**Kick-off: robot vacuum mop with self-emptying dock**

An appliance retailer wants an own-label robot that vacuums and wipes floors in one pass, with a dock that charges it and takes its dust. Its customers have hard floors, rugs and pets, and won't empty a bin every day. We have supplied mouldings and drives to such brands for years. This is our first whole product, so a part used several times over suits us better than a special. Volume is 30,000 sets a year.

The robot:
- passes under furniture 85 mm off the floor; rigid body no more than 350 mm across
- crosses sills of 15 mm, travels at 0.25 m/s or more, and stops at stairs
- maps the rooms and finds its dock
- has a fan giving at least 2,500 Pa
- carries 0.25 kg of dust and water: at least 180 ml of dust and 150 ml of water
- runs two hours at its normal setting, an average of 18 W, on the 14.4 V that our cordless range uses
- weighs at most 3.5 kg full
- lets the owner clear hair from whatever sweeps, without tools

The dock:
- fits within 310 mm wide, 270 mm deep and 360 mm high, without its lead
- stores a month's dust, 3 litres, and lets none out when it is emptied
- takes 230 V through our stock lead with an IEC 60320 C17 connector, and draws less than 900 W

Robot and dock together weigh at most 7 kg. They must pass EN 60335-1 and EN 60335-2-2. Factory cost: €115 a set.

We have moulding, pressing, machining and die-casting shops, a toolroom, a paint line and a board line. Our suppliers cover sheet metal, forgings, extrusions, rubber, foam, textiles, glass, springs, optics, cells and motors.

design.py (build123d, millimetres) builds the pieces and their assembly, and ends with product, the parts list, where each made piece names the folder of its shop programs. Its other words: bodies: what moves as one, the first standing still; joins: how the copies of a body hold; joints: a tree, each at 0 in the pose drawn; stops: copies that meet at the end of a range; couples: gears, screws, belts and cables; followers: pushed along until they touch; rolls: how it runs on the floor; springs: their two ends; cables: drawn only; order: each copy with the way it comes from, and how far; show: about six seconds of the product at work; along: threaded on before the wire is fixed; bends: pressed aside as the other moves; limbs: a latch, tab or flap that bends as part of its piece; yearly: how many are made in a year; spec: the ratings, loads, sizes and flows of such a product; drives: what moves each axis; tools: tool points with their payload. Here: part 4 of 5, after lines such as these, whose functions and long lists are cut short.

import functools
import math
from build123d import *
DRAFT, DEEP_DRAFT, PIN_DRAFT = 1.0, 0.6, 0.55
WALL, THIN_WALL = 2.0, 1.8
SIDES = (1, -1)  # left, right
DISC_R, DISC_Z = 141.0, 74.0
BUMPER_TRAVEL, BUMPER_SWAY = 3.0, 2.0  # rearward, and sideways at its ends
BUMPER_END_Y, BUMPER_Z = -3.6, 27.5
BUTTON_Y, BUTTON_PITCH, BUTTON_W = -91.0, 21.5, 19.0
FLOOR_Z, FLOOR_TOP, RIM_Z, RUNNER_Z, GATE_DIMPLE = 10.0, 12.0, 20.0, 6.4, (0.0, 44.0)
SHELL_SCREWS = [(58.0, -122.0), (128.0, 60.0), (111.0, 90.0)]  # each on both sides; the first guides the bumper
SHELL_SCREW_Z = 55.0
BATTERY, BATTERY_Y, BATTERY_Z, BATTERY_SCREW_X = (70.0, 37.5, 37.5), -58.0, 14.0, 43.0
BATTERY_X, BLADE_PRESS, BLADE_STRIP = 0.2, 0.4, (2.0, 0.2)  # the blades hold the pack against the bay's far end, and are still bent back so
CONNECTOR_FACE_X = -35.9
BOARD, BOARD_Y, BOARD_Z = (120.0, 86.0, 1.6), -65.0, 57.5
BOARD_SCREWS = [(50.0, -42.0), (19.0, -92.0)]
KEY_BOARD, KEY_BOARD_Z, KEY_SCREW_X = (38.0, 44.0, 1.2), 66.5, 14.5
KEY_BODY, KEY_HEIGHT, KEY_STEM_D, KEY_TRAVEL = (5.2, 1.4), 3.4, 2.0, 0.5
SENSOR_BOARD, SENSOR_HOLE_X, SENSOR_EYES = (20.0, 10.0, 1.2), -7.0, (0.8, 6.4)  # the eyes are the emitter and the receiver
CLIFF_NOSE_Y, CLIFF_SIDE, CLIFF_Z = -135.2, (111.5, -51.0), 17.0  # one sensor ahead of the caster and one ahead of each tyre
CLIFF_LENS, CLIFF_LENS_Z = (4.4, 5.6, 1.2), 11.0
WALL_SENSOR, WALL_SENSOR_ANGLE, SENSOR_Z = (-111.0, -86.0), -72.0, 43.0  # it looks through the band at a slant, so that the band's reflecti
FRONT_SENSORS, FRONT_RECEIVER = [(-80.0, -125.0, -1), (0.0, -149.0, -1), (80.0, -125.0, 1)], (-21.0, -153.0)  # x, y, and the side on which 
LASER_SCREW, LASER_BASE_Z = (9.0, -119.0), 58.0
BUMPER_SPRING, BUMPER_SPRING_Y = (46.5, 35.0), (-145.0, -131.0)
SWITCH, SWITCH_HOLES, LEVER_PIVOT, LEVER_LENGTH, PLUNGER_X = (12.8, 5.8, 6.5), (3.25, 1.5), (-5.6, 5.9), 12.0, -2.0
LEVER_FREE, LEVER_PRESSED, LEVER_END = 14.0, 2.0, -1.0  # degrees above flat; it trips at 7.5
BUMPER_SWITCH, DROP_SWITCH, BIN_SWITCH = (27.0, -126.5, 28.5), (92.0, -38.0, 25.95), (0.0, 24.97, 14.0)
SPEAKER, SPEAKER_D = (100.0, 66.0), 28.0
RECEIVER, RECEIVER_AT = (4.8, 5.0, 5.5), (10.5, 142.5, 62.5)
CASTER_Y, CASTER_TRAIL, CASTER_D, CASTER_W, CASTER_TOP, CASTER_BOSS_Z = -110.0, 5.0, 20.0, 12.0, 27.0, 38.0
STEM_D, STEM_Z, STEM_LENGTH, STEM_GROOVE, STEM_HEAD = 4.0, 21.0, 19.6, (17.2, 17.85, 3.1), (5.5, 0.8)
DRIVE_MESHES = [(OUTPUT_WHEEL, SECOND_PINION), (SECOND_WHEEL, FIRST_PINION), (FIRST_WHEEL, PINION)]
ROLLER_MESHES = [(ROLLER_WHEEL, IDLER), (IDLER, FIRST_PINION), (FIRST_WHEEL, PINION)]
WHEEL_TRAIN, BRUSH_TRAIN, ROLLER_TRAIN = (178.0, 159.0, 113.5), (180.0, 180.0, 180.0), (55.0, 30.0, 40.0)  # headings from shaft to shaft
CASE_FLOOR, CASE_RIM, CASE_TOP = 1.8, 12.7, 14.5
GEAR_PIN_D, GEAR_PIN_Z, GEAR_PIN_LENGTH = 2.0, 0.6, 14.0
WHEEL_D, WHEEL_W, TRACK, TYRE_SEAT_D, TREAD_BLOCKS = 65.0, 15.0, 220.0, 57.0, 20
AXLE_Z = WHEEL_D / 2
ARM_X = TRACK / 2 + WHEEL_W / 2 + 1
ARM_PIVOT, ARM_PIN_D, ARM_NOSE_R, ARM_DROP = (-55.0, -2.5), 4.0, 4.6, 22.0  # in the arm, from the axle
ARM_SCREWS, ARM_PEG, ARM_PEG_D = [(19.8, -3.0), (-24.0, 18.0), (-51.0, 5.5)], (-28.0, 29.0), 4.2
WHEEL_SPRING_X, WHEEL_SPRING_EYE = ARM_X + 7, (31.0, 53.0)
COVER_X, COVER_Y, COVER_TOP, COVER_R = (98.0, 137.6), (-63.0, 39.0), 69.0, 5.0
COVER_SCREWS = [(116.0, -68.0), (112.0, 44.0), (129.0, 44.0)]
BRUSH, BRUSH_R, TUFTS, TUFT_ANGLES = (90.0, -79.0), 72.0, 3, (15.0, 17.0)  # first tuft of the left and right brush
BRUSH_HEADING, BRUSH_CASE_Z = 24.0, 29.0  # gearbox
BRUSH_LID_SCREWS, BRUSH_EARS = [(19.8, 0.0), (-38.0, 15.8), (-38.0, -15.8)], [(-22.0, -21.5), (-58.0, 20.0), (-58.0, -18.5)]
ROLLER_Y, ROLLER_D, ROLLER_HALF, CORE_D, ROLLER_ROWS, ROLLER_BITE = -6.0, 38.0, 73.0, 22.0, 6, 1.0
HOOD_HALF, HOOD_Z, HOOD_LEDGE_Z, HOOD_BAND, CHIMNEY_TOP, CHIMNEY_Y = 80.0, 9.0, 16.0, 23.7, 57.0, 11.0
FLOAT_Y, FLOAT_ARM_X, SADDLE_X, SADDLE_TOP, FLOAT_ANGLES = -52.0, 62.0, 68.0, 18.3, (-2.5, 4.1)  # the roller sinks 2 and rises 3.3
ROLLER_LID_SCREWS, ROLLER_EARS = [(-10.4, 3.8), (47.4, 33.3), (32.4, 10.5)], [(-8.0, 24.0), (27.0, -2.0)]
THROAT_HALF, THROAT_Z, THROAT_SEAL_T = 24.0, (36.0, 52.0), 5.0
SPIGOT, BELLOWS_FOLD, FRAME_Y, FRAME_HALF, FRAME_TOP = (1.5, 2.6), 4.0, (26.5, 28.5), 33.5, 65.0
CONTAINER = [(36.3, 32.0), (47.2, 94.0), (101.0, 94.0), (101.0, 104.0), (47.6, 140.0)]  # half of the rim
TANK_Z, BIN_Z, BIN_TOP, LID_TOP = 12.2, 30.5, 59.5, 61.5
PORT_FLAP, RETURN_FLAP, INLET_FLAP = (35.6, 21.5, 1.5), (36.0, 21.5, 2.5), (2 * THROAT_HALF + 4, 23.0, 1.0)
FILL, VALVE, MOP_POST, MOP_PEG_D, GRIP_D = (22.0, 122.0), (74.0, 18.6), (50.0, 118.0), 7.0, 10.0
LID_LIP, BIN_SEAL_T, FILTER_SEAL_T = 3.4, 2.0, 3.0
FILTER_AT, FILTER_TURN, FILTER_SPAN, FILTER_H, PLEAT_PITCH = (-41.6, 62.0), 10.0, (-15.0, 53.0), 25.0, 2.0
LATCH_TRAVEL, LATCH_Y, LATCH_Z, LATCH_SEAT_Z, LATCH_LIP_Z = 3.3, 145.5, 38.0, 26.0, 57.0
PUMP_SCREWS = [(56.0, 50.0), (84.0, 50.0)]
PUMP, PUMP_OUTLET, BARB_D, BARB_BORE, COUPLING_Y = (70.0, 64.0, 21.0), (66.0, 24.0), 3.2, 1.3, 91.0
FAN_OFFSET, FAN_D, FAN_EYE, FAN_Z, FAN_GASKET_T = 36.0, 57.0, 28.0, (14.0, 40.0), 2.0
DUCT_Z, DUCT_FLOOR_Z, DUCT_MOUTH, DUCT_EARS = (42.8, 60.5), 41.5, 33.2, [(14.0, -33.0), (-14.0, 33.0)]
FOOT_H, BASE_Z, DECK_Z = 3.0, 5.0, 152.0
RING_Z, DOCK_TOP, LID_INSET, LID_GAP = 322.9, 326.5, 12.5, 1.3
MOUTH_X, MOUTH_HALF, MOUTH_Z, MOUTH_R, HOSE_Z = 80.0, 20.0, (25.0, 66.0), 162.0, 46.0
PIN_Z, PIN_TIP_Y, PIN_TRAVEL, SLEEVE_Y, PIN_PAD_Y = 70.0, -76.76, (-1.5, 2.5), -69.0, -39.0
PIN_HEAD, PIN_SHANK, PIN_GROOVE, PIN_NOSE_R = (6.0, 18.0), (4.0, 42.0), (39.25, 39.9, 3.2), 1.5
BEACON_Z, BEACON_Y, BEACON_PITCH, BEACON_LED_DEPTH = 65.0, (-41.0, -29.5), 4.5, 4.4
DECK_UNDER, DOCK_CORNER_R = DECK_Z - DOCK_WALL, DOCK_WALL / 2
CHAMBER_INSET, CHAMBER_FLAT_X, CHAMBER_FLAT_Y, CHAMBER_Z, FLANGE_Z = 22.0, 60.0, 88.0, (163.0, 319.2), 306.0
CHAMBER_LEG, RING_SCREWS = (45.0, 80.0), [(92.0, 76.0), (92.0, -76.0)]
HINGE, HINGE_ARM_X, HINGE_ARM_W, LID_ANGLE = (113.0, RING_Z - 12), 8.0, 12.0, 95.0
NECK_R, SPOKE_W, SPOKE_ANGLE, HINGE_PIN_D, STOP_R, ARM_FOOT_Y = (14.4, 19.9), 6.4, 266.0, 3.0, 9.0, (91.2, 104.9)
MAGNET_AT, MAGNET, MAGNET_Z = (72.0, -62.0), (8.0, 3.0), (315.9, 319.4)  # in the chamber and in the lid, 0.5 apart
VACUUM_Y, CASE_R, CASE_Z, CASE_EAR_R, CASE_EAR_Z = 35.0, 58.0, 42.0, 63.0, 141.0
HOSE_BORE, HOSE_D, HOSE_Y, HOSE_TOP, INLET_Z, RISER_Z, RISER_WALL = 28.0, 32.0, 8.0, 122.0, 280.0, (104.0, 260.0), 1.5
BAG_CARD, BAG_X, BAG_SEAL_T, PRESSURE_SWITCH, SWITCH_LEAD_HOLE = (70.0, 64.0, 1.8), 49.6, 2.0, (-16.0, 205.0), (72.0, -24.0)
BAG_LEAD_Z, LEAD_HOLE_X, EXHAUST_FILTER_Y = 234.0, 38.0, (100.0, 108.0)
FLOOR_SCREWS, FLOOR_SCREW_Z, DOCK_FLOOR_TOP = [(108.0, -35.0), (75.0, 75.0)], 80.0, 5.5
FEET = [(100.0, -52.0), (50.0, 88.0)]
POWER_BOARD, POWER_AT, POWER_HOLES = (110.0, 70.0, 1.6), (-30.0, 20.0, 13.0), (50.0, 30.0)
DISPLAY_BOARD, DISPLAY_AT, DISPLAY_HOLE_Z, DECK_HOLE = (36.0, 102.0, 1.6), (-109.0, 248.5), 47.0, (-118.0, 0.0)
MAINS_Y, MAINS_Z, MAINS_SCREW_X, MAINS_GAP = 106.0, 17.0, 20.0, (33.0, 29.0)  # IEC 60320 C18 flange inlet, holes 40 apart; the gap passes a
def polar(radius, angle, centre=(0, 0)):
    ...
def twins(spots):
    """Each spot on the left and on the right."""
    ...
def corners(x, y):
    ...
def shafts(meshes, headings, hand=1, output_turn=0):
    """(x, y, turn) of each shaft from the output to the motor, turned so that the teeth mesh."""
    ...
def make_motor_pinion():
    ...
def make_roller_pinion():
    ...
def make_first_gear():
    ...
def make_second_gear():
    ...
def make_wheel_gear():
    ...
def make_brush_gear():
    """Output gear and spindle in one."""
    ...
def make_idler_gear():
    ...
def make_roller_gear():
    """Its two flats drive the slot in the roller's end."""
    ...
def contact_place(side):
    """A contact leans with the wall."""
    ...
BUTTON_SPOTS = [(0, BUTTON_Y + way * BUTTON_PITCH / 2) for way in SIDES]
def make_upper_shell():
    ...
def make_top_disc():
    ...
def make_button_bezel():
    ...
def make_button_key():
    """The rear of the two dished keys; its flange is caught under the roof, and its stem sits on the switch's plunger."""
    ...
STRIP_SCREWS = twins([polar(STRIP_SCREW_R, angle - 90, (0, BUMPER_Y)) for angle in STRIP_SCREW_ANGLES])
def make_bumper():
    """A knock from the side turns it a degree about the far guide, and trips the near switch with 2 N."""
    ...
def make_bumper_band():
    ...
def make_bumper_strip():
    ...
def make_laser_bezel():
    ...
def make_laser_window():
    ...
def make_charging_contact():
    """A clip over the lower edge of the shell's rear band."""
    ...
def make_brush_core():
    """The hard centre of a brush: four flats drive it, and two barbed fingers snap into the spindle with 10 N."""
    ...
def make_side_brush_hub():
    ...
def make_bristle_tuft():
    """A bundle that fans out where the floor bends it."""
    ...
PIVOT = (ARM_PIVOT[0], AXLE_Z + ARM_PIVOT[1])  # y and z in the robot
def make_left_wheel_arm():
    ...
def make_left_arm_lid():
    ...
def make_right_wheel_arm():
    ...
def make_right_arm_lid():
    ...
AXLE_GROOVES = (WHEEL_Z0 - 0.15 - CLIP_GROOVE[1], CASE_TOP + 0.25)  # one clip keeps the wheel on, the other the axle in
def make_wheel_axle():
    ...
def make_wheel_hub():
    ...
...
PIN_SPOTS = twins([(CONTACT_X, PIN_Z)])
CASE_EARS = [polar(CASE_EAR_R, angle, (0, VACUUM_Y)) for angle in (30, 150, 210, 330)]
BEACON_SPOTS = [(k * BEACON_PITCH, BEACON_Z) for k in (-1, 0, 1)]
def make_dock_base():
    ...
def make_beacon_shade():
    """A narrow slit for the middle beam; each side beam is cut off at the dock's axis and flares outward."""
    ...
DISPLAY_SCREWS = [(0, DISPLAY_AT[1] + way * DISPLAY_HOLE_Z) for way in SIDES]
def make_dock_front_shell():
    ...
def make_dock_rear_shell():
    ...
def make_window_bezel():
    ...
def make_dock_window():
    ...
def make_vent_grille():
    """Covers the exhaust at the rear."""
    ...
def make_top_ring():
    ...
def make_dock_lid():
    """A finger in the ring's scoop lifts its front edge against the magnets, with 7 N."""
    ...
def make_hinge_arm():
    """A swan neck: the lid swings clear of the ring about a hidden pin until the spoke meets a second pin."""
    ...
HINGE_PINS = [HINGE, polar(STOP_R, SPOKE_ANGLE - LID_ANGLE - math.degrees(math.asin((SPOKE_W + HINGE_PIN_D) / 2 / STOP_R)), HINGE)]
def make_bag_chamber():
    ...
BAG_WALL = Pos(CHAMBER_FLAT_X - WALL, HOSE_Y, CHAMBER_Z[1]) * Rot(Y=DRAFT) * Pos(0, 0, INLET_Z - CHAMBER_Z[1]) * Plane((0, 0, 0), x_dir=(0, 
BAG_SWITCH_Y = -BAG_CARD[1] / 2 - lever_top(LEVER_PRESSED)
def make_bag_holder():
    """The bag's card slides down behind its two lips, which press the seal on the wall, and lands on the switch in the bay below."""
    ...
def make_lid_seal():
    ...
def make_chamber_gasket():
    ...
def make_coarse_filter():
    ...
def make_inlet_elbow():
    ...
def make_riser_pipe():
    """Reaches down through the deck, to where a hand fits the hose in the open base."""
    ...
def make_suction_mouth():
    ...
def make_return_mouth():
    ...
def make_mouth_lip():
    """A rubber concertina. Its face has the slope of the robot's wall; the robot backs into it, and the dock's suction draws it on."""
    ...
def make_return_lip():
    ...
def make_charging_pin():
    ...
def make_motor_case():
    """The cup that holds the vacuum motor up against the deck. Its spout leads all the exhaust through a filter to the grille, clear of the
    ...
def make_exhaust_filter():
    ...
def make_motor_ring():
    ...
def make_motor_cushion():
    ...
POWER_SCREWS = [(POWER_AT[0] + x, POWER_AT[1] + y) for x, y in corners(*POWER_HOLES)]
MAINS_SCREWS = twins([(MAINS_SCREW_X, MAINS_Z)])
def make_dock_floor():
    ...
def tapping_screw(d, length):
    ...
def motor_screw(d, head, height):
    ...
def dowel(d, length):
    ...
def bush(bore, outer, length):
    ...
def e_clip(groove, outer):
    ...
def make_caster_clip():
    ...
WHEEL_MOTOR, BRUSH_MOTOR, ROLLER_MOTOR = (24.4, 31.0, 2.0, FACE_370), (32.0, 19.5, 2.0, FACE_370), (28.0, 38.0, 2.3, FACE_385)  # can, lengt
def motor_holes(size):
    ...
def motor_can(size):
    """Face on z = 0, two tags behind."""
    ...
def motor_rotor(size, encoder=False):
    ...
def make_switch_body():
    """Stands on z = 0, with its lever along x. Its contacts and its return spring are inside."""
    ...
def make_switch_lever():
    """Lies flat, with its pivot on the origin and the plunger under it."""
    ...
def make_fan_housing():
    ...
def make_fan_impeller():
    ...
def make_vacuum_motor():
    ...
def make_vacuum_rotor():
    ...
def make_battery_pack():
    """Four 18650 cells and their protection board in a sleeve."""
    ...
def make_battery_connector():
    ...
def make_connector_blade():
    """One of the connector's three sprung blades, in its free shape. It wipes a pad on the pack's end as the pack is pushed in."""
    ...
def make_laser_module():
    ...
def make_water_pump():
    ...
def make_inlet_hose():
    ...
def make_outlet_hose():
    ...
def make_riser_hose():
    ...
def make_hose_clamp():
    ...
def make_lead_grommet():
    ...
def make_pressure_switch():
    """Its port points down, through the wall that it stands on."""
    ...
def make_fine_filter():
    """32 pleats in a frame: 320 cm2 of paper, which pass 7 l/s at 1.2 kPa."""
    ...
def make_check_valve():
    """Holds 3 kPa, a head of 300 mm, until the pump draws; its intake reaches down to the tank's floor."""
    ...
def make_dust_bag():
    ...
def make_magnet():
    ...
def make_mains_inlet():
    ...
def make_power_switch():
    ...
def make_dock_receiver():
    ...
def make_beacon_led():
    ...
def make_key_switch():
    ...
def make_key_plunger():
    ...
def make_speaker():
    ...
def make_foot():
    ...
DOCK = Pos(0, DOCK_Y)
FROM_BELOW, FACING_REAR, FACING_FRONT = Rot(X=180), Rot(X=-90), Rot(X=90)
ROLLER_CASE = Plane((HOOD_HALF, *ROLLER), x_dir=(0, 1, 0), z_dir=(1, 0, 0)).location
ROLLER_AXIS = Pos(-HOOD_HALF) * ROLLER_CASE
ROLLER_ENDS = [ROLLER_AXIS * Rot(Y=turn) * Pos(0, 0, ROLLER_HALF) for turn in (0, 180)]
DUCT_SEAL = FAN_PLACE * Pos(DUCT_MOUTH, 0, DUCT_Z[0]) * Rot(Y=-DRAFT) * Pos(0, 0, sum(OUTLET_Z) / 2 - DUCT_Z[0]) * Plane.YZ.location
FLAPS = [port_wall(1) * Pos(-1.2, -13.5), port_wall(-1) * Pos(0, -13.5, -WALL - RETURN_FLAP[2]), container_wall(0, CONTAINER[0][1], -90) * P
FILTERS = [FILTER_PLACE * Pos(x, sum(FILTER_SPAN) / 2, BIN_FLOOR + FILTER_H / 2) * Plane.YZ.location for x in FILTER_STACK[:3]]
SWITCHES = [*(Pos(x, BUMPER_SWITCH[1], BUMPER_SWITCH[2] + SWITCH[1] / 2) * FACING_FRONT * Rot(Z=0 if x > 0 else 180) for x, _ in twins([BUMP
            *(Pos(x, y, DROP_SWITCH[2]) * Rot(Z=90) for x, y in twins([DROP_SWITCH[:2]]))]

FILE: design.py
HOUSINGS = [*CLIFFS, WALL_SENSOR_PLACE * Pos(0, -SENSOR_BOARD[2] / 2 - CLIFF_Z, SENSOR_Z) * FACING_REAR]
SENSORS = [*(place * Pos(0, 0, CLIFF_Z + SENSOR_BOARD[2]) * FROM_BELOW for place in HOUSINGS),
           *(Pos(x, y + SENSOR_BOARD[2], SENSOR_Z) * FACING_FRONT * Rot(Z=0 if side > 0 else 180) for x, y, side in FRONT_SENSORS)]
BRUSHES = [Pos(side * BRUSH[0], BRUSH[1]) * Rot(Z=angle) for side, angle in zip(SIDES, TUFT_ANGLES)]
RECEIVERS = [*(Pos(x, y, RECEIVER_AT[2]) for x, y in twins([RECEIVER_AT[:2]])), Pos(FRONT_RECEIVER[0], FRONT_RECEIVER[1] + RECEIVER[1] / 2, SENSOR_Z - RECEIVER[2] / 2)]
PRESENCE_SWITCHES = [Pos(*BIN_SWITCH[:2], BIN_SWITCH[2] + SWITCH[1] / 2) * FACING_REAR, DOCK * BAG_WALL * Pos(0, BAG_SWITCH_Y, SWITCH[1] / 2) * FACING_REAR]
LEVER_PLACE = Pos(LEVER_PIVOT[0], 0, LEVER_PIVOT[1])
PRESSURE_PLACE = Pos(CHAMBER_FLAT_X, 0, FLANGE_Z - 1) * Rot(Y=DRAFT) * Pos(0, PRESSURE_SWITCH[0], PRESSURE_SWITCH[1] - FLANGE_Z + 1) * Plane.YZ.location
DISPLAY_PLACE = Pos(0, DISPLAY_AT[0] + DISPLAY_BOARD[2], DISPLAY_AT[1]) * FACING_FRONT
TANK_VALVE = container_wall(VALVE[0], CONTAINER[2][1], -90) * Pos(0, VALVE[1] - BIN_TOP) * FROM_BELOW


def arm_place(side):
    return Plane((side * ARM_X, 0, AXLE_Z), x_dir=(0, side, 0), z_dir=(side, 0, 0)).location


def spring_place(side):
    return Plane((side * WHEEL_SPRING_X, *polar(ARM_PEG_D / 2, SPRING_HEADING, PEG)), z_dir=(0, *polar(1, SPRING_HEADING))).location


# The five gearboxes: left and right wheel, left and right brush, roller. Each: place, meshes, headings, hand, lid screws
GEARBOXES = [*((arm_place(side), DRIVE_MESHES, WHEEL_TRAIN, side, ARM_SCREWS) for side in SIDES),
             *((brush_place(side), DRIVE_MESHES, BRUSH_TRAIN, side, BRUSH_LID_SCREWS) for side in SIDES),
             (ROLLER_CASE, ROLLER_MESHES, ROLLER_TRAIN, 1, ROLLER_LID_SCREWS)]
ARMS, BRUSH_CASES = [box[0] for box in GEARBOXES[:2]], [box[0] for box in GEARBOXES[2:4]]
# A brush's hexagon is turned with its hub, and the gears behind it with that
OUTPUT_TURNS = [0, 0, *(side * BRUSH_HEADING - angle for side, angle in zip(SIDES, TUFT_ANGLES)), 0]
SHAFTS = [[place * Pos(x, y) * Rot(Z=turn) for x, y, turn in shafts(meshes, headings, hand, first)] for (place, meshes, headings, hand, _), first in zip(GEARBOXES, OUTPUT_TURNS)]
OUTPUTS, SECONDS, FIRSTS, ROTORS = zip(*SHAFTS)
MOTORS = [place * Pos(*shafts(meshes, headings, hand)[-1][:2]) * Rot(Z=hand * (headings[-1] + 90)) for place, meshes, headings, hand, _ in GEARBOXES]


def at_height(spots, z, turn=Rot()):
    return [Pos(x, y, z) * turn for x, y in spots]


if __name__ == "__main__":
    screw, long_screw, small_screw = tapping_screw(2.9, 9.5), tapping_screw(2.9, 13), tapping_screw(2.2, 6.5)
    m3_screw, m2_5_screw, gear_pin = motor_screw(3, 5.6, 2.4), motor_screw(2.5, 5, 2.1), dowel(GEAR_PIN_D, GEAR_PIN_LENGTH)
    pinion, first_gear, second_gear, wheel_gear, brush_gear = make_motor_pinion(), make_first_gear(), make_second_gear(), make_wheel_gear(), make_brush_gear()
    wheel_can, wheel_rotor, brush_can, brush_rotor = motor_can(WHEEL_MOTOR), motor_rotor(WHEEL_MOTOR, True), motor_can(BRUSH_MOTOR), motor_rotor(BRUSH_MOTOR)
    axle, hub, tyre, axle_bush, lid_bush, arm_pin, wheel_spring = make_wheel_axle(), make_wheel_hub(), make_tyre(), bush(6, 9, 6), bush(4, 7, 3), dowel(ARM_PIN_D, 40), make_wheel_spring()
    brush_lid, brush_hub, brush_core, tuft, blade, bristles, pivot_cap = make_brush_case_lid(), make_side_brush_hub(), make_brush_core(), make_bristle_tuft(), make_roller_blade(), make_bristle_row(), make_pivot_cap()
    switch, lever, sensor, lens, bumper_spring = make_switch_body(), make_switch_lever(), make_infrared_sensor_board(), make_cliff_lens(), make_bumper_spring()
    cliff_housing, connector_blade = make_cliff_housing(), make_connector_blade()
    contact, receiver, grip, key, key_switch, plunger = make_charging_contact(), make_dock_receiver(), make_mop_grip(), make_button_key(), make_key_switch(), make_key_plunger()
    pin, pin_spring, clip, hinge_arm, foot = make_charging_pin(), make_pin_spring(), e_clip(3.2, 7), make_hinge_arm(), make_foot()
    hinge_pin, magnet, led, hose_clamp = dowel(HINGE_PIN_D, 36), make_magnet(), make_beacon_led(), make_hose_clamp()
    pins = [DOCK * Pos(x, PIN_TIP_Y, z) * FACING_REAR for x, z in PIN_SPOTS]
    assembly = Compound(children=[
        Pos() * make_chassis(),  # Chassis-1
        Pos() * make_upper_shell(),  # Upper shell-1
        *[place * screw for place in at_height(twins(SHELL_SCREWS), SHELL_SCREW_Z - WALL, FROM_BELOW)],  # Shell screw
        Pos() * make_top_disc(),  # Top disc-1
        Pos() * make_button_bezel(),  # Button bezel-1
        *[Pos(0, BUTTON_Y) * Rot(Z=turn) * Pos(0, -BUTTON_Y) * key for turn in (0, 180)],  # Button key
        Pos(0, BUTTON_Y, KEY_BOARD_Z) * make_key_board(),  # Key board-1
        *[place * key_switch for place in at_height(BUTTON_SPOTS, KEY_BOARD_Z + KEY_BOARD[2])],  # Key switch
        *[place * plunger for place in at_height(BUTTON_SPOTS, KEY_BOARD_Z + KEY_BOARD[2])],  # Key plunger
        *[place * small_screw for place in at_height(twins([(KEY_SCREW_X, BUTTON_Y)]), KEY_BOARD_Z, FROM_BELOW)],  # Key board screw
        *[contact_place(side) * contact for side in SIDES],  # Charging contact
        *[place * receiver for place in RECEIVERS],  # Dock receiver
        Pos() * make_power_switch(),  # Power switch-1
        Pos() * make_bumper(),  # Bumper-1
        Pos() * make_bumper_band(),  # Bumper band-1
        Pos() * make_bumper_strip(),  # Bumper strip-1
        *[place * small_screw for place in at_height(STRIP_SCREWS, BUMPER_Z - WALL, FROM_BELOW)],  # Strip screw
        Pos() * make_laser_bezel(),  # Laser bezel-1
        Pos() * make_laser_window(),  # Laser window-1
        *[Pos(x, BUMPER_SPRING_Y[0], z) * FACING_REAR * bumper_spring for x, z in twins([BUMPER_SPRING])],  # Bumper spring
        *[place * switch for place in SWITCHES],  # Microswitch
        *[place * LEVER_PLACE * Rot(Y=-LEVER_FREE) * lever for place in SWITCHES],  # Microswitch lever
        *[place * switch for place in PRESENCE_SWITCHES],  # Presence switch
        *[place * LEVER_PLACE * Rot(Y=-LEVER_PRESSED) * lever for place in PRESENCE_SWITCHES],  # Presence switch lever
        *[place * sensor for place in SENSORS],  # Infrared sensor board
        *[place * Pos(SENSOR_HOLE_X) * FROM_BELOW * small_screw for place in SENSORS[4:]],  # Sensor screw
        *[place * cliff_housing for place in HOUSINGS],  # Cliff housing
        *[place * Pos(x, 0, CLIFF_LENS_Z) * lens for place in HOUSINGS for x in SENSOR_EYES],  # Cliff lens
        Pos() * make_laser_module(),  # Laser rangefinder-1
        *[place * screw for place in at_height(twins([LASER_SCREW]), LASER_BASE_Z + WALL)],  # Laser screw
        Pos(0, BOARD_Y, BOARD_Z) * make_main_board(),  # Main board-1
        *[place * screw for place in at_height(twins(BOARD_SCREWS), BOARD_Z + BOARD[2])],  # Main board screw
        Pos(*SPEAKER, FLOOR_TOP) * make_speaker(),  # Speaker-1
        Pos(BATTERY_X, BATTERY_Y, BATTERY_Z) * make_battery_pack(),  # Battery pack-1
        Pos() * make_battery_connector(),  # Battery connector-1
        *[Pos(CONNECTOR_FACE_X, y, BLADES_Z) * connector_blade for y in BLADES_Y],  # Connector blade
        *[place * small_screw for place in at_height(CONNECTOR_SCREWS, BLADES_Z + 1.6)],  # Connector screw
        Pos(BATTERY_X, BATTERY_Y, BAY_ROOF - 2) * make_battery_pad(),  # Battery pad-1
        Pos() * make_battery_cover(),  # Battery cover-1
        *[place * screw for place in at_height(BATTERY_SCREWS, BATTERY_Z - THIN_WALL, FROM_BELOW)],  # Battery screw
        Pos() * make_left_wheel_cover(),  # Left wheel cover-1
        Pos() * make_right_wheel_cover(),  # Right wheel cover-1
        *[place * screw for place in at_height(twins(COVER_SCREWS), RIM_Z + WALL)],  # Wheel cover screw
        ARMS[0] * make_left_wheel_arm(),  # Left wheel arm-1
        ARMS[1] * make_right_wheel_arm(),  # Right wheel arm-1
        ARMS[0] * make_left_arm_lid(),  # Left arm lid-1
        ARMS[1] * make_right_arm_lid(),  # Right arm lid-1
        *[Pos(side * sum(COVER_X) / 2, *PIVOT) * Rot(Y=90) * Pos(0, 0, -20) * arm_pin for side in SIDES],  # Arm pin
        *[spring_place(side) * wheel_spring for side in SIDES],  # Wheel spring
        *[place * wheel_can for place in MOTORS[:2]],  # Wheel motor
        *[place * wheel_rotor for place in ROTORS[:2]],  # Wheel motor rotor
        *[place * wheel_gear for place in OUTPUTS[:2]],  # Wheel gear
        *[place * axle for place in OUTPUTS[:2]],  # Wheel axle
        *[place * Pos(0, 0, z) * Rot(Z=90) * clip for place in ARMS for z in AXLE_GROOVES],  # Axle clip
        *[place * Pos(0, 0, CASE_FLOOR - 6) * axle_bush for place in ARMS],  # Axle bush
        *[place * Pos(0, 0, CASE_TOP - 3) * lid_bush for place in ARMS],  # Lid bush
        *[place * hub for place in ARMS],  # Wheel hub
        *[place * Rot(Z=180 / TREAD_BLOCKS / 2) * tyre for place in ARMS],  # Tyre
        BRUSH_CASES[0] * make_left_brush_case(),  # Left brush case-1
        BRUSH_CASES[1] * make_right_brush_case(),  # Right brush case-1
        *[place * Rot(Z=turn) * brush_lid for place, turn in zip(BRUSH_CASES, (0, 180))],  # Brush case lid
        *[place * screw for place in at_height(BRUSH_SCREWS, BRUSH_CASE_Z)],  # Brush case screw
        *[place * brush_can for place in MOTORS[2:4]],  # Brush motor
        *[place * brush_rotor for place in ROTORS[2:4]],  # Brush motor rotor
        *[place * brush_gear for place in OUTPUTS[2:4]],  # Brush gear
        *[place * brush_hub for place in BRUSHES],  # Side brush hub
        *[place * brush_core for place in BRUSHES],  # Brush core
        *[place * Rot(Z=360 * k / TUFTS) * tuft for place in BRUSHES for k in range(TUFTS)],  # Bristle tuft
        *[place * pinion for place in ROTORS[:4]],  # Motor pinion
        *[place * first_gear for place in FIRSTS],  # First gear
        *[place * second_gear for place in SECONDS[:4]],  # Second gear
        *[place * Pos(0, 0, GEAR_PIN_Z) * gear_pin for pair in zip(SECONDS, FIRSTS) for place in pair],  # Gear pin
        *[place * Pos(x, y, CASE_FLOOR) * m3_screw for place in MOTORS[:4] for x, y in motor_holes(WHEEL_MOTOR)],  # Motor screw, nylon patch
        *[MOTORS[4] * Pos(x, y, CASE_FLOOR) * m2_5_screw for x, y in motor_holes(ROLLER_MOTOR)],  # Roller motor screw, nylon patch
        *[place * Pos(hand * x, y, CASE_TOP) * small_screw for place, _, _, hand, spots in GEARBOXES for x, y in spots],  # Gearbox screw
        Pos() * make_roller_housing(),  # Roller housing-1
        Pos() * make_throat_bellows(),  # Throat bellows-1
        Pos() * make_throat_frame(),  # Throat frame-1
        Pos(0, FRAME_Y[1] + THROAT_SEAL_T) * FACING_FRONT * make_throat_seal(),  # Throat seal-1
        *[place * pivot_cap for place in at_height(twins([(SADDLE_X, FLOAT_Y)]), SADDLE_TOP)],  # Pivot cap
        *[place * screw for place in at_height(CAP_SCREWS, SADDLE_TOP + WALL)],  # Pivot cap screw
        ROLLER_CASE * make_roller_gear_case(),  # Roller gear case-1
        ROLLER_CASE * make_roller_gear_lid(),  # Roller gear lid-1
        *[ROLLER_CASE * place * small_screw for place in at_height(ROLLER_EARS, CASE_FLOOR)],  # Roller case screw
        MOTORS[4] * motor_can(ROLLER_MOTOR),  # Roller motor-1
        ROTORS[4] * motor_rotor(ROLLER_MOTOR),  # Roller motor rotor-1
        ROTORS[4] * make_roller_pinion(),  # Roller pinion-1
        SECONDS[4] * make_idler_gear(),  # Idler gear-1
        OUTPUTS[4] * make_roller_gear(),  # Roller gear-1
        ROLLER_AXIS * make_roller_core(),  # Roller core-1
        *[ROLLER_AXIS * Rot(Z=360 * k / ROLLER_ROWS) * blade for k in range(0, ROLLER_ROWS, 2)],  # Roller blade
        *[ROLLER_AXIS * Rot(Z=360 * k / ROLLER_ROWS) * bristles for k in range(1, ROLLER_ROWS, 2)],  # Bristle row
        ROLLER_ENDS[0] * make_roller_drive_end(),  # Roller drive end-1
        ROLLER_ENDS[1] * make_roller_idle_end(),  # Roller idle end-1
        ROLLER_ENDS[1] * make_roller_end_cap(),  # Roller end cap-1
        Pos() * make_roller_cover(),  # Roller cover-1
        Pos(0, ROLLER_Y + 18.4, HOOD_Z - WALL - 3.5) * FACING_FRONT * make_roller_lip(),  # Roller lip-1
        Pos(0, CASTER_Y) * make_caster_fork(),  # Caster fork-1
        Pos(0, CASTER_Y + CASTER_TRAIL, CASTER_D / 2) * Rot(Y=90) * make_caster_roller(),  # Caster roller-1
        Pos(-9, CASTER_Y + CASTER_TRAIL, CASTER_D / 2) * Rot(Y=90) * dowel(3, 18),  # Caster axle-1
        Pos(0, CASTER_Y, STEM_Z) * make_caster_stem(),  # Caster stem-1
        Pos(0, CASTER_Y, STEM_Z + STEM_GROOVE[0]) * make_caster_clip(),  # Caster clip-1
        FAN_PLACE * Pos(0, 0, FLOOR_TOP) * make_fan_mount(),  # Fan mount-1
        FAN_PLACE * make_fan_housing(),  # Suction fan-1
        FAN_PLACE * make_fan_impeller(),  # Suction fan impeller-1
        FAN_PLACE * Pos(0, 0, DUCT_FLOOR_Z - FAN_GASKET_T) * make_fan_gasket(),  # Fan gasket-1
        FAN_PLACE * make_duct_floor(),  # Duct floor-1
        FAN_PLACE * make_fan_duct(),  # Fan duct-1
        *[place * screw for place in at_height(DUCT_SCREWS, DUCT_Z[0] + WALL)],  # Duct screw
        DUCT_SEAL * make_outlet_seal(),  # Outlet seal-1
        Pos() * make_water_pump(),  # Water pump-1
        *[place * screw for place in at_height(PUMP_SCREWS, RIM_Z + WALL)],  # Pump screw
        Pos() * make_inlet_hose(),  # Inlet hose-1
        Pos() * make_outlet_hose(),  # Outlet hose-1
        Pos(VALVE[0], COUPLING_Y, VALVE[1]) * FACING_REAR * make_water_coupling(),  # Water coupling-1
        Pos() * make_drip_bar(),  # Drip bar-1
        Pos() * make_dust_bin(),  # Dust bin-1
        Pos() * make_water_tank(),  # Water tank-1
        Pos() * make_bin_lid(),  # Bin lid-1
        Pos(*FILL, BIN_TOP) * make_fill_plug(),  # Fill plug-1
        TANK_VALVE * make_tank_grommet(),  # Tank grommet-1
        TANK_VALVE * make_check_valve(),  # Check valve-1
        FLAPS[0] * make_port_flap(),  # Port flap-1
        FLAPS[1] * make_return_flap(),  # Return flap-1
        FLAPS[2] * make_inlet_flap(),  # Inlet flap-1
        Pos(0, 0, BIN_TOP - BIN_SEAL_T) * make_bin_seal(),  # Bin seal-1
        Pos(0, 0, BIN_TOP - FILTER_SEAL_T) * make_filter_seal(),  # Filter seal-1
        *[place * grip for place in at_height(twins([MOP_POST]), TANK_Z)],  # Mop grip
        FILTERS[0] * make_fine_filter(),  # Fine filter-1
        FILTERS[1] * make_foam_filter(),  # Foam filter-1
        FILTERS[2] * make_filter_mesh(),  # Filter mesh-1
        FILTERS[2] * make_mesh_frame(),  # Mesh frame-1
        Pos() * make_container_cover(),  # Container cover-1
        Pos() * make_container_latch(),  # Container latch-1
        Pos(0, LATCH_Y, LATCH_SEAT_Z) * make_latch_spring(),  # Latch spring-1
        Pos() * make_mop_plate(),  # Mop plate-1
        Pos() * make_mop_cloth(),  # Mop cloth-1
        DOCK * make_dock_base(),  # Dock base-1
        DOCK * make_dock_floor(),  # Dock floor-1
        *[DOCK * place * screw for place in at_height(twins(FLOOR_SCREWS), FLOOR_SCREW_Z - WALL, FROM_BELOW)],  # Dock floor screw
        *[DOCK * place * foot for place in at_height(twins(FEET), FOOT_H)],  # Foot
        DOCK * make_dock_front_shell(),  # Dock front shell-1
        DOCK * make_dock_rear_shell(),  # Dock rear shell-1
        DOCK * Rot(Z=180) * make_vent_grille(),  # Vent grille-1
        DOCK * make_window_bezel(),  # Window bezel-1
        DOCK * make_dock_window(),  # Dock window-1
        DOCK * DISPLAY_PLACE * make_display_board(),  # Display board-1
        *[DOCK * Pos(x, DISPLAY_AT[0] + DISPLAY_BOARD[2], z) * FACING_REAR * screw for x, z in DISPLAY_SCREWS],  # Display screw
        DOCK * make_top_ring(),  # Top ring-1
        *[DOCK * place * screw for place in at_height(twins(RING_SCREWS), FLANGE_Z - WALL, FROM_BELOW)],  # Ring screw
        DOCK * make_dock_lid(),  # Dock lid-1
        DOCK * Pos(0, 0, RING_Z - 5) * make_lid_seal(),  # Lid seal-1
        *[DOCK * Pos(side * HINGE_ARM_X) * hinge_arm for side in SIDES],  # Hinge arm
        *[DOCK * Pos(-18, *at) * Rot(Y=90) * hinge_pin for at in HINGE_PINS],  # Hinge pin
        *[DOCK * Pos(*MAGNET_AT, z) * magnet for z in MAGNET_Z],  # Magnet
        DOCK * make_bag_chamber(),  # Bag chamber-1

        *[DOCK * place * long_screw for place in at_height(corners(*CHAMBER_LEG), DECK_UNDER, FROM_BELOW)],  # Chamber screw
        DOCK * Pos(0, VACUUM_Y, DECK_Z) * make_chamber_gasket(),  # Chamber gasket-1
        DOCK * Pos(0, VACUUM_Y, CHAMBER_Z[0] + 2.2) * make_coarse_filter(),  # Coarse filter-1
        DOCK * make_dust_bag(),  # Dust bag-1
        DOCK * BAG_WALL * make_bag_holder(),  # Bag holder-1
        DOCK * PRESSURE_PLACE * make_pressure_switch(),  # Pressure switch-1
        DOCK * Pos(MOUTH_X, HOSE_Y) * make_inlet_elbow(),  # Inlet elbow-1
        DOCK * Pos(MOUTH_X, HOSE_Y) * make_riser_pipe(),  # Riser pipe-1
        DOCK * make_riser_hose(),  # Riser hose-1
        *[DOCK * place * hose_clamp for place in (Pos(MOUTH_X, HOSE_Y, HOSE_TOP - 12), Pos(MOUTH_X, -41, HOSE_Z) * FACING_REAR)],  # Hose clamp
        DOCK * make_suction_mouth(),  # Suction mouth-1
        DOCK * make_return_mouth(),  # Return mouth-1
        DOCK * make_mouth_lip(),  # Mouth lip-1
        DOCK * make_return_lip(),  # Return lip-1
        *[place * pin for place in pins],  # Charging pin
        *[place * Pos(0, 0, PIN_HEAD[1]) * pin_spring for place in pins],  # Pin spring
        *[place * Pos(0, 0, PIN_GROOVE[0]) * Rot(Z=-90) * clip for place in pins],  # Pin clip
        DOCK * make_beacon_shade(),  # Beacon shade-1
        *[DOCK * Pos(x, BEACON_Y[1] + 1, z) * FACING_FRONT * Rot(Z=90) * led for x, z in BEACON_SPOTS],  # Beacon LED
        DOCK * Pos(0, VACUUM_Y) * make_motor_case(),  # Motor case-1
        DOCK * Pos(LEAD_HOLE_X, VACUUM_Y, CASE_Z) * make_lead_grommet(),  # Lead grommet-1
        DOCK * Pos(0, EXHAUST_FILTER_Y[1]) * FACING_FRONT * make_exhaust_filter(),  # Exhaust filter-1
        *[DOCK * place * screw for place in at_height(CASE_EARS, CASE_EAR_Z - 2.4, FROM_BELOW)],  # Motor case screw
        DOCK * Pos(0, VACUUM_Y) * make_motor_cushion(),  # Motor cushion-1
        DOCK * Pos(0, VACUUM_Y) * make_motor_ring(),  # Motor ring-1
        DOCK * Pos(0, VACUUM_Y) * make_vacuum_motor(),  # Vacuum motor-1
        DOCK * Pos(0, VACUUM_Y) * make_vacuum_rotor(),  # Vacuum motor rotor-1
        DOCK * Pos(*POWER_AT) * make_power_board(),  # Power board-1
        *[DOCK * place * screw for place in at_height(POWER_SCREWS, POWER_AT[2] + POWER_BOARD[2])],  # Power board screw
        DOCK * make_mains_inlet(),  # Mains inlet-1
        *[DOCK * Pos(x, MAINS_Y + 3, z) * FACING_REAR * screw for x, z in MAINS_SCREWS],  # Inlet screw
    ])


# ======== Product ========
UP, DOWN, LEFT, RIGHT, REAR, FRONT = [0, 0, 1], [0, 0, -1], [1, 0, 0], [-1, 0, 0], [0, 1, 0], [0, -1, 0]
HANDS = ("left", "right")
WHITE, BLACK, GREY, IVORY, RUBBER = "white plastic", "black plastic", "dark grey plastic", "#e9e4d4 plastic", "black rubber"
POM, EPDM = "acetal (POM)", "rubber EPDM"


def spot(place, x=0, y=0, z=0):
    return [round(v, 3) for v in (place * Pos(x, y, z)).position]


def way_of(place, x=0, y=0, z=0):
    return spot(Rot(*place.orientation), x, y, z)


def copies(name, *numbers):
    """copies("Pin", 3): Pin-1 to Pin-3; copies("Pin", 2, 4): Pin-2 to Pin-4."""
    first, last = numbers if len(numbers) == 2 else (1, numbers[0])
    return [f"{name}-{k}" for k in range(first, last + 1)]


def one(*names):
    return [f"{name}-1" for name in names]


def made(material, finish, *names, **words):
    return {name: {"folder": name.lower().replace(" ", "_"), "material": material, "finish": finish, **words} for name in names}


def bought(what, *names, **words):
    return {name: {"bought": what, **words} for name in names}


def motor(what, name, size, can_grams, rotor_grams):
    d = size[3][1]
    threads = [{"male": False, "d": d, "pitch": {3: 0.5, 2.5: 0.45}[d], "from": [x, y, 0], "to": [x, y, -3.2]} for x, y in motor_holes(size)]
    return {**bought(what, name, material="steel", finish="zinc steel", grams=can_grams, threads=threads), **bought(what, f"{name} rotor", material="steel", finish="copper", grams=rotor_grams)}


def put(what, way=None, travel=40, **words):
    return {"put": [what] if isinstance(what, str) else what, **({"from": way, "travel": travel} if way else {}), **words}


def group(name, *steps):
    return {"group": name, "steps": list(steps)}


def hinge(name, on, at, axis, **words):
    return {"name": name, "type": "hinge", "on": on, "moves": name, "at": at, "axis": axis, **words}


def slide(name, on, at, axis, travel, **words):
    return {"name": name, "type": "slide", "on": on, "moves": name, "at": at, "axis": axis, "range": [0, travel], **words}


pieces = {
    **made("ABS", WHITE, "Upper shell", "Bumper", "Container cover", "Container latch", "Water coupling", "Dock front shell", "Dock rear shell", "Window bezel", "Dock lid", "Vent grille"),
    **made("PC", WHITE, "Hinge arm"),
    **made("ABS", "#d4d5d7 plastic", "Top disc", "Bumper strip", "Laser bezel", "Button key"),
    **made("ABS", "chrome", "Button bezel", "Top ring"),
    **made("PC", "#1c1c1e plastic", "Bumper band", "Dock window", "Laser window"),
    **made("PC", "clear", "Cliff lens"),
    **made("ABS", BLACK, "Chassis", "Battery cover", "Left wheel cover", "Right wheel cover", "Left wheel arm", "Right wheel arm", "Left arm lid", "Right arm lid",
           "Roller housing", "Throat frame", "Fan duct", "Duct floor", "Drip bar", "Cliff housing"),
    **made("PA6", BLACK, "Left brush case", "Right brush case", "Brush case lid", "Roller gear case", "Roller gear lid"),
    **made("ABS", GREY, "Roller cover", "Roller core", "Mop plate", "Bag chamber", "Bag holder", "Inlet elbow", "Riser pipe"),
    **made("ABS", "clear", "Dust bin", "Water tank", "Bin lid"),
    **made("ABS V0", BLACK, "Dock base", "Dock floor", "Suction mouth", "Return mouth", "Beacon shade"),
    **made("PP V0", GREY, "Motor case"),
    **made("PP", WHITE, "Mesh frame"),
    **made("PP", BLACK, "Brush core"),
    **made(POM, IVORY, "Motor pinion", "Roller pinion", "Second gear", "Idler gear", "Wheel gear", "Brush gear", "Roller gear", "First gear", "Roller end cap", "Pivot cap"),
    **made(POM, BLACK, "Caster fork"),
    **made("PA6", GREY, "Roller drive end", "Roller idle end", "Caster roller", "Wheel hub"),
    **made("TPE", RUBBER, "Tyre", "Side brush hub"),
    **made("TPE", "#c0281e rubber", "Roller blade"),
    **made(EPDM, RUBBER, "Port flap", "Return flap", "Inlet flap", "Mop grip", "Roller lip", "Fan mount", "Motor ring", "Motor cushion", "Throat bellows", "Mouth lip", "Return lip"),
    **made("silicone", "blue rubber", "Fill plug", "Tank grommet"),
    **made("foam", "dark grey foam", "Throat seal", "Outlet seal", "Foam filter", "Battery pad", "Lid seal", "Chamber gasket", "Coarse filter", "Bin seal", "Filter seal",
           "Fan gasket", "Exhaust filter"),
    **made("fabric", "light grey fabric", "Mop cloth"),
    **made("cold-heading steel C10C", "steel", "Wheel axle"),
    **made("stainless steel 303", "stainless steel", "Caster stem"),
    **made("brass C260", "nickel", "Charging pin", "Charging contact"),
    **made("spring steel", "steel", "Wheel spring", "Bumper spring", "Latch spring", "Pin spring"),
    **made("FR4", "green", "Main board", "Key board", "Infrared sensor board", "Power board", "Display board"),
    **bought("TAPPING 2.9x9.5", "Shell screw", "Laser screw", "Main board screw", "Battery screw", "Wheel cover screw", "Brush case screw", "Pivot cap screw", "Duct screw",
             "Pump screw", "Dock floor screw", "Display screw", "Ring screw", "Motor case screw", "Power board screw", "Inlet screw"),
    **bought("TAPPING 2.9x13", "Chamber screw"),
    **bought("TAPPING 2.2x6.5", "Key board screw", "Strip screw", "Sensor screw", "Gearbox screw", "Roller case screw", "Connector screw"),
    **bought("ISO7045 M3x4", "Motor screw, nylon patch"),
    **bought("ISO7045 M2.5x4", "Roller motor screw, nylon patch"),
    **bought("ISO2338 2x14", "Gear pin"),
    **bought("steel pin 4 x 40 with knurled ends", "Arm pin", material="steel", finish="steel", grams=3.9),
    **bought("steel pin 3 x 18 with knurled ends", "Caster axle", material="steel", finish="steel", grams=1),
    **bought("steel pin 3 x 36 with knurled ends", "Hinge pin", material="steel", finish="steel", grams=2),
    **bought("DIN6799 3.2", "Axle clip", "Pin clip"),
    **bought("round-wire snap ring 3.7 x 0.5", "Caster clip", material="spring steel", finish="steel", flexible=True),
    **bought("FOOT 12x3", "Foot"),
    **bought("sintered bronze bush 6 x 9 x 6", "Axle bush", material="bronze", finish="bronze", grams=1.5),
    **bought("sintered bronze bush 4 x 7 x 3", "Lid bush", material="bronze", finish="bronze", grams=0.6),
    **motor("brushed DC motor 370, 12 V 3 W, 5200 rpm, with Hall encoder and suppression capacitors", "Wheel motor", WHEEL_MOTOR, 40, 18),
    **motor("brushed DC motor 500, 12 V 1.5 W, 8800 rpm, with suppression capacitors", "Brush motor", BRUSH_MOTOR, 30, 14),
    **motor("brushed DC motor 385, 14.4 V 10 W, 9600 rpm, with suppression capacitors", "Roller motor", ROLLER_MOTOR, 50, 26),
    **bought("brushless fan motor with impeller and volute, 14.4 V 30 W, 3000 Pa, 18000 rpm, with driver and tachometer", "Suction fan", material="plastic", finish=BLACK, grams=85),
    **bought("brushless fan motor with impeller and volute, 14.4 V 30 W, 3000 Pa, 18000 rpm, with driver and tachometer", "Suction fan impeller", material="plastic", finish=GREY, grams=30),
    **bought("vacuum fan motor with impeller, 230 V 800 W, 30000 rpm, class II, ball bearings, with thermal cut-out and suppression", "Vacuum motor", material="steel", finish="zinc steel", grams=720),
    **bought("vacuum fan motor with impeller, 230 V 800 W, 30000 rpm, class II, ball bearings, with thermal cut-out and suppression", "Vacuum motor rotor", material="steel", finish="aluminium", grams=340),
    **bought("diaphragm water pump 12 V 1 W with check valves", "Water pump", material="plastic", finish=IVORY, grams=18),
    **bought("silicone hose 3 x 5", "Inlet hose", "Outlet hose", material="silicone", finish="clear", tube=5),
    **bought("PVC suction hose 27 x 32", "Riser hose", material="TPE", finish="dark grey rubber", grams=28, tube=HOSE_D),
    **bought("spring band hose clamp 32", "Hose clamp", material="spring steel", finish="zinc steel", grams=5, flexible=True),
    **bought("rubber grommet for a hole of 7 in a wall of 2", "Lead grommet", material="rubber", finish=RUBBER, grams=0.2),
    **bought("spring check valve 3 mm with side intake, opens at 3 kPa", "Check valve", material="plastic", finish=IVORY, grams=0.5),
    **bought("vacuum pressure switch, closes at 16 kPa, 30 V 0.1 A", "Pressure switch", material="plastic", finish=BLACK, grams=4),
    **bought("lithium-ion battery pack 4S1P 18650, 14.4 V 2.6 Ah 37 Wh, with protection board, thermistor and three contact pads", "Battery pack", material="plastic", finish="blue plastic", grams=200),
    **bought("battery connector, 3 sprung blades at 3.5 pitch, 6 A, with two screw ears", "Battery connector", material="brass", finish=BLACK, grams=1.5),
    **bought("battery connector, 3 sprung blades at 3.5 pitch, 6 A, with two screw ears", "Connector blade", material="bronze", finish="brass", flexible=True),
    **bought("time-of-flight laser rangefinder module 3.3 V, class 1", "Laser rangefinder", material="plastic", finish=BLACK, grams=14),
    **bought("speaker 28 mm 8 ohm 1 W", "Speaker", material="steel", finish=BLACK, grams=7),
    **bought("subminiature lever microswitch 30 V 0.1 A", "Microswitch", "Presence switch", material="plastic", finish=BLACK, grams=0.6),
    **bought("subminiature lever microswitch 30 V 0.1 A", "Microswitch lever", "Presence switch lever", material="stainless steel", finish="steel", grams=0.1),
    **bought("tactile switch 5.2 x 5.2 x 3.4, 2.5 N, travel 0.5", "Key switch", material="plastic", finish="steel", grams=0.1),
    **bought("tactile switch 5.2 x 5.2 x 3.4, 2.5 N, travel 0.5", "Key plunger", material="plastic", finish=BLACK, grams=0.01),
    **bought("slide switch 30 V 0.5 A", "Power switch", material="plastic", finish=GREY, grams=1),
    **bought("infrared receiver module 38 kHz", "Dock receiver", material="plastic", finish=BLACK, grams=0.4),
    **bought("LED 3", "Beacon LED", finish=BLACK),
    **bought("nylon bristle tuft", "Bristle tuft", material="bristle", finish=BLACK, grams=0.3, flexible=True),
    **bought("nylon bristle strip 146", "Bristle row", material="bristle", finish=BLACK, grams=2, flexible=True),
    **bought("pleated H13 filter 68 x 25 x 24", "Fine filter", material="filter paper", finish="white", grams=10),
    **bought("woven polyester mesh, 0.2 mm openings", "Filter mesh", material="fabric", finish="white fabric", grams=0.2),
    **bought("nonwoven dust bag 3.5 l with card collar and foam ring", "Dust bag", material="fabric", finish="white fabric", grams=35),
    **bought("MAGNET 8x3", "Magnet"),
    **bought("mains inlet IEC 60320 C18, 250 V 10 A, flange with holes 40 apart", "Mains inlet", material="plastic", finish=BLACK, grams=9),
}

# "glue" is solvent between ABS and PC, cyanoacrylate on nylon, rubber and magnets, hot-melt on switches, lenses and boards, and an adhesive back on foam and feet.
bodies = {"chassis": one("Chassis")}
joins, joints, stops, couples, drives, springs, order = [], [], [], [], [], [], []


def gearbox(k, name, carrier, case, lid, motor_copies, gears, output, axis, rating):
    """Bodies, joints, meshes and steps of gearbox k. gears: the copies from the output to the motor; axis: from the motor's face toward the lid."""
    _, meshes, *_ = GEARBOXES[k]
    can, rotor = motor_copies
    pins, lid_screws = copies("Gear pin", 2 * k + 1, 2 * k + 2), copies("Gearbox screw", 3 * k + 1, 3 * k + 3)
    motor_screws = copies("Roller motor screw, nylon patch", 2) if name == "roller" else copies("Motor screw, nylon patch", 2 * k + 1, 2 * k + 2)
    names = [name, f"{name} second shaft", f"{name} first shaft", f"{name} motor"]
    bodies.setdefault(carrier, []).extend([case, lid, can, *pins, *motor_screws, *lid_screws])
    bodies.update({names[0]: [gears[0], *output], names[1]: [gears[1]], names[2]: [gears[2]], names[3]: [gears[3], rotor]})
    joints.extend(hinge(shaft, carrier, spot(place, z=6), rating.get("axis", axis)) for shaft, place in zip(names, SHAFTS[k]))
    couples.extend({"follows": names[i + 1], "drive": names[i], "ratio": -near[1] / far[1], "between": [gears[i + 1], gears[i]]} for i, (near, far) in enumerate(meshes))
    joins.extend([[gears[3], rotor, "press"], *([pin, seat, "press"] for pin in pins for seat in (case, lid))])
    drives.append({"joint": name, "by": [can, rotor], **{key: rating[key] for key in ("rated", "peak", "speed")}})
    back = [-v for v in axis]
    return [put(case), put([can, rotor], back), put(motor_screws, axis), put(pins, axis), put(gears[3], axis), put(gears[2], axis)], [put(gears[1], axis)], [put(lid_screws, axis)]


# ---- Wheel modules
for k, (hand, side) in enumerate(zip(HANDS, SIDES)):
    n, Hand, out, arm = k + 1, hand.capitalize(), [side, 0, 0], f"{hand} arm"
    clips = copies("Axle clip", 2 * n - 1, 2 * n)
    cover, case, lid = one(f"{Hand} wheel cover", f"{Hand} wheel arm", f"{Hand} arm lid")
    joints.append(hinge(arm, "chassis", [side * ARM_X, *PIVOT], RIGHT, range=[0, ARM_DROP], lifted=True))
    stops += [{"joint": arm, "at": 0, "between": [lid, cover]}, {"joint": arm, "at": ARM_DROP, "between": [case, "Chassis-1"]}]
    before, last_gear, closing = gearbox(k, f"{hand} wheel", arm, case, lid, (f"Wheel motor-{n}", f"Wheel motor rotor-{n}"),
                                         [f"Wheel gear-{n}", f"Second gear-{n}", f"First gear-{n}", f"Motor pinion-{n}"], [f"Wheel axle-{n}", f"Wheel hub-{n}", f"Tyre-{n}", *clips],
                                         out, {"rated": 0.1, "peak": 0.45, "speed": 530, "axis": LEFT})
    bodies[arm] += [f"Axle bush-{n}", f"Lid bush-{n}"]
    joins += [[f"Axle bush-{n}", case, "press"], [f"Lid bush-{n}", lid, "press"], [f"Wheel gear-{n}", f"Wheel axle-{n}", "press"], [f"Wheel hub-{n}", f"Wheel axle-{n}", "press"],
              [f"Tyre-{n}", f"Wheel hub-{n}", "overmould"], [f"Arm pin-{n}", cover, "press"], *([clip, f"Wheel axle-{n}", "snap"] for clip in clips)]
    springs.append({"copy": f"Wheel spring-{n}", "from": [arm, spot(spring_place(side))], "to": ["chassis", spot(spring_place(side), z=WHEEL_SPRING_LENGTH)]})
    order += [group(f"{hand} wheel", put(f"Wheel hub-{n}"), put(f"Tyre-{n}", out)),
              group(f"{hand} arm lid", put(lid), put(f"Lid bush-{n}", out)),
              group(f"{hand} wheel module", *before, put(f"Axle bush-{n}", out), put(f"Wheel axle-{n}", out), put(f"Wheel gear-{n}", out), *last_gear, put(f"@{hand} arm lid", out), *closing,
                    put(f"@{hand} wheel", [-side, 0, 0]), put(clips, DOWN), put(cover, path=[[0, -4, 0], [0, 0, 70]]), put(f"Arm pin-{n}", out, 50), put(f"Wheel spring-{n}", UP))]

# ---- Side brushes
for k, hand in enumerate(HANDS):
    n, case, tufts = k + 1, f"{hand.capitalize()} brush case-1", copies("Bristle tuft", TUFTS * k + 1, TUFTS * (k + 1))
    before, last_gear, closing = gearbox(k + 2, f"{hand} brush", "chassis", case, f"Brush case lid-{n}", (f"Brush motor-{n}", f"Brush motor rotor-{n}"),
                                         [f"Brush gear-{n}", f"Second gear-{n + 2}", f"First gear-{n + 2}", f"Motor pinion-{n + 2}"], [f"Side brush hub-{n}", f"Brush core-{n}", *tufts],
                                         DOWN, {"rated": 0.03, "peak": 0.12, "speed": 900})
    joins += [[f"Brush core-{n}", f"Brush gear-{n}", "snap"], *([f"Side brush hub-{n}", insert, "overmould"] for insert in [f"Brush core-{n}", *tufts])]
    order += [group(f"{hand} brush drive", *before, put(f"Brush gear-{n}", DOWN), *last_gear, put(f"Brush case lid-{n}", DOWN), *closing),
              group(f"{hand} brush", put([f"Brush core-{n}", *tufts]), put(f"Side brush hub-{n}", UP))]

# ---- Roller module
rows = copies("Roller blade", 3) + copies("Bristle row", 3)
joints.append(hinge("roller housing", "chassis", [0, *FLOAT_PIVOT], LEFT, range=list(FLOAT_ANGLES), holds_by="load", lifted=True))  # its weight keeps its skids on the floor
stops += [{"joint": "roller housing", "at": at, "between": one("Roller housing", stop)} for at, stop in zip(FLOAT_ANGLES, ("Chassis", "Upper shell"))]
before, last_gear, closing = gearbox(4, "roller", "roller housing", *one("Roller gear case", "Roller gear lid"), one("Roller motor", "Roller motor rotor"),
                                     ["Roller gear-1", "Idler gear-1", "First gear-5", "Roller pinion-1"], one("Roller core", "Roller drive end", "Roller idle end") + rows,
                                     LEFT, {"rated": 0.05, "peak": 0.2, "speed": 7200})
bodies["roller housing"] += one("Roller housing", "Roller end cap", "Roller cover", "Roller lip") + copies("Roller case screw", 2)
joins += [[*one("Roller drive end", "Roller core"), "glue"], [*one("Roller idle end", "Roller core"), "glue"], [*one("Throat seal", "Throat frame"), "glue"],
          [*one("Throat bellows", "Throat frame"), "glue"],  # its front cuff is glued to the housing too, and moves with it
          [*one("Roller cover", "Roller housing"), "snap"], [*one("Roller lip", "Roller cover"), "glue"]]
order += [group("roller drive", *before, put("Roller gear-1", LEFT), *last_gear, put("Roller gear lid-1", LEFT), *closing),
          group("roller", put("Roller core-1"), put("Roller drive end-1", LEFT), put(rows, RIGHT, 160), put("Roller idle end-1", RIGHT), put("Roller end cap-1", RIGHT)),
          group("roller cover", put("Roller cover-1"), put("Roller lip-1", DOWN)),
          group("roller module", put("Roller housing-1"), put("@roller drive", LEFT, 60), put(copies("Roller case screw", 2), LEFT),
                put("Throat bellows-1", REAR), put("Throat frame-1", REAR), put("Throat seal-1", REAR))]

# ---- Caster, fan and water feed
bodies.update({"caster": one("Caster fork", "Caster axle", "Caster stem", "Caster clip"), "caster roller": one("Caster roller"), "fan": one("Suction fan impeller")})
joints += [hinge("caster", "chassis", [0, CASTER_Y, CASTER_TOP], UP), hinge("caster roller", "caster", [0, CASTER_Y + CASTER_TRAIL, CASTER_D / 2], LEFT),
           hinge("fan", "chassis", spot(FAN_PLACE, z=FAN_Z[0] + 10), UP)]
drives.append({"joint": "fan", "by": one("Suction fan", "Suction fan impeller"), "rated": 0.01, "peak": 0.014, "speed": 108000})
joins += [[*one("Caster stem", "Caster fork"), "press"], [*one("Caster axle", "Caster fork"), "press"], [*one("Caster clip", "Caster stem"), "snap"],
          [*one("Duct floor", "Fan duct"), "glue"], [*one("Fan gasket", "Duct floor"), "glue"], [*one("Outlet seal", "Fan duct"), "glue"], [*one("Fan mount", "Chassis"), "glue"],
          [*one("Drip bar", "Chassis"), "weld"], [*one("Inlet hose", "Water pump"), "press"], [*one("Inlet hose", "Water coupling"), "press"],
          [*one("Outlet hose", "Water pump"), "press"], [*one("Outlet hose", "Chassis"), "press"], [*one("Water coupling", "Chassis"), "glue"]]
order += [group("caster", put("Caster fork-1"), put("Caster stem-1", DOWN), put("Caster clip-1", UP), put("Caster roller-1", DOWN), put("Caster axle-1", LEFT)),
          group("pump", put("Water pump-1"), put(one("Inlet hose", "Outlet hose"), REAR), put("Water coupling-1", REAR)),
          group("duct", put("Fan duct-1"), put("Duct floor-1", DOWN), put("Fan gasket-1", DOWN), put("Outlet seal-1", [*polar(1, FILTER_TURN), 0]))]

# ---- Bumper and upper shell
bodies["bumper"] = one("Bumper", "Bumper band", "Bumper strip", "Laser bezel", "Laser window") + copies("Strip screw", 6) + copies("Infrared sensor board", 5, 7) + copies("Sensor screw", 3) + ["Dock receiver-3"]
joints.append(slide("bumper", "chassis", [0, SHELL_SCREWS[0][1], SHELL_SCREW_Z], REAR, BUMPER_TRAVEL))
stops += [{"joint": "bumper", "at": at, "between": one("Bumper", "Upper shell")} for at in (0, BUMPER_TRAVEL)]
springs += [{"copy": f"Bumper spring-{k + 1}", "from": ["bumper", [x, BUMPER_SPRING_Y[0], z]], "to": ["chassis", [x, BUMPER_SPRING_Y[1], z]]} for k, (x, z) in enumerate(twins([BUMPER_SPRING]))]
joins += [[*one("Bumper band", "Bumper"), "glue"], [*one("Laser bezel", "Bumper"), "glue"], [*one("Laser window", "Laser bezel"), "glue"],
          [*one("Top disc", "Upper shell"), "glue"], [*one("Button bezel", "Upper shell"), "glue"], [*one("Power switch", "Upper shell"), "glue"],
          *([copy, "Upper shell-1", "crimp"] for copy in copies("Charging contact", 2)),  # pressed shut on the wall
          *([copy, "Upper shell-1", "glue"] for copy in copies("Dock receiver", 2)), ["Dock receiver-3", "Bumper-1", "glue"],
          *([copy, "Key board-1", "solder"] for copy in copies("Key switch", 2)), *([copy, "Chassis-1", "glue"] for copy in copies("Microswitch", 4) + copies("Cliff housing", 3) + one("Speaker", "Presence switch")),
          *([copy, f"Cliff housing-{n}", "glue"] for n in (1, 2, 3, 4) for copy in [f"Infrared sensor board-{n}", *copies("Cliff lens", 2 * n - 1, 2 * n)]),
          ["Infrared sensor board-4", "Chassis-1", "glue"], [*one("Battery pad", "Battery pack"), "glue"]]
for n, (name, at) in enumerate(zip(("home key", "power key"), BUTTON_SPOTS), 1):
    key, plunger = bodies[name] = [f"Button key-{n}", f"Key plunger-{n}"]
    joints.append(slide(name, "chassis", [*at, DISC_Z], DOWN, KEY_TRAVEL, holds_by=[f"Key switch-{n}", plunger]))
    stops += [{"joint": name, "at": 0, "between": [key, "Upper shell-1"]}, {"joint": name, "at": KEY_TRAVEL, "between": [plunger, f"Key switch-{n}"]}]
    joins.append([key, plunger, "press"])  # only a locating socket: the roof keeps the key on the plunger
order += [group("bumper", put("Bumper-1"), put("Bumper band-1", FRONT, 150), put("Laser bezel-1", FRONT), put("Laser window-1", REAR), put([*copies("Infrared sensor board", 5, 7), "Dock receiver-3"], REAR),
                put(copies("Sensor screw", 3), REAR), put(copies("Bumper spring", 2), REAR)),
          group("key board", put("Key board-1"), *(put([f"Key switch-{n}", f"Key plunger-{n}"], UP) for n in (1, 2))),
          group("top", put("Upper shell-1"), put("Top disc-1", UP), put("Button bezel-1", UP), put("Button key-1", DOWN), put("Button key-2", DOWN), put("@key board", DOWN), put(copies("Key board screw", 2), DOWN),
                put(copies("Charging contact", 2), DOWN), put(copies("Dock receiver", 2), DOWN), put("Power switch-1", LEFT))]

# ---- Container
bodies["container"] = one("Dust bin", "Water tank", "Bin lid", "Fill plug", "Tank grommet", "Check valve", "Inlet flap", "Fine filter", "Foam filter", "Filter mesh", "Mesh frame",
                          "Container cover", "Latch spring", "Mop plate", "Mop cloth", "Port flap", "Return flap", "Bin seal", "Filter seal") + copies("Mop grip", 2)
bodies["latch"] = one("Container latch")
joints += [slide("container", "chassis", [0, 80, TANK_Z], REAR, 140, comes_out=True, after={"latch": LATCH_TRAVEL}), slide("latch", "container", [0, LATCH_Y, 50], DOWN, LATCH_TRAVEL)]
stops += [{"joint": "latch", "at": at, "between": one("Container latch", "Container cover")} for at in (0, LATCH_TRAVEL)]
springs.append({"copy": "Latch spring-1", "from": ["container", [0, LATCH_Y, LATCH_SEAT_Z]], "to": ["latch", [0, LATCH_Y, LATCH_Z]]})
joins += [[*one("Water tank", "Dust bin"), "weld"], [*one("Container cover", "Dust bin"), "weld"],
          [*one("Bin seal", "Dust bin"), "press"],  # the lid pulls off by hand; in the robot, the roof's ribs hold it down
          [*one("Fill plug", "Dust bin"), "press"], [*one("Tank grommet", "Water tank"), "press"], [*one("Check valve", "Tank grommet"), "press"], [*one("Mesh frame", "Filter mesh"), "overmould"],
          *([copy, "Dust bin-1", "glue"] for copy in one("Port flap", "Return flap", "Inlet flap")),  # each flap along one edge only
          *([copy, "Bin lid-1", "glue"] for copy in one("Bin seal", "Filter seal")),
          *([copy, *join] for copy in copies("Mop grip", 2) for join in (["Water tank-1", "glue"], ["Mop plate-1", "press"])),
          [*one("Mop cloth", "Mop plate"), "glue"]]  # the cloth is on hook-and-loop tape and peels off for washing
limbs = [{"name": "port flap", "of": "Port flap-1", "box": [[-13.9, -12, -1], [19, 12, 4]], "at": spot(FLAPS[0], -13.9), "axis": way_of(FLAPS[0], y=-1), "range": [0, 45]},
         {"name": "return flap", "of": "Return flap-1", "box": [[-19, -12, -1], [19, 6, 4]], "at": spot(FLAPS[1], 0, 6, RETURN_FLAP[2]), "axis": way_of(FLAPS[1], x=1), "range": [0, 15]},
         {"name": "inlet flap", "of": "Inlet flap-1", "box": [[-27, -13, -1], [27, 7, 4]], "at": spot(FLAPS[2], 0, 7, INLET_FLAP[2]), "axis": way_of(FLAPS[2], x=1), "range": [0, 40]}]
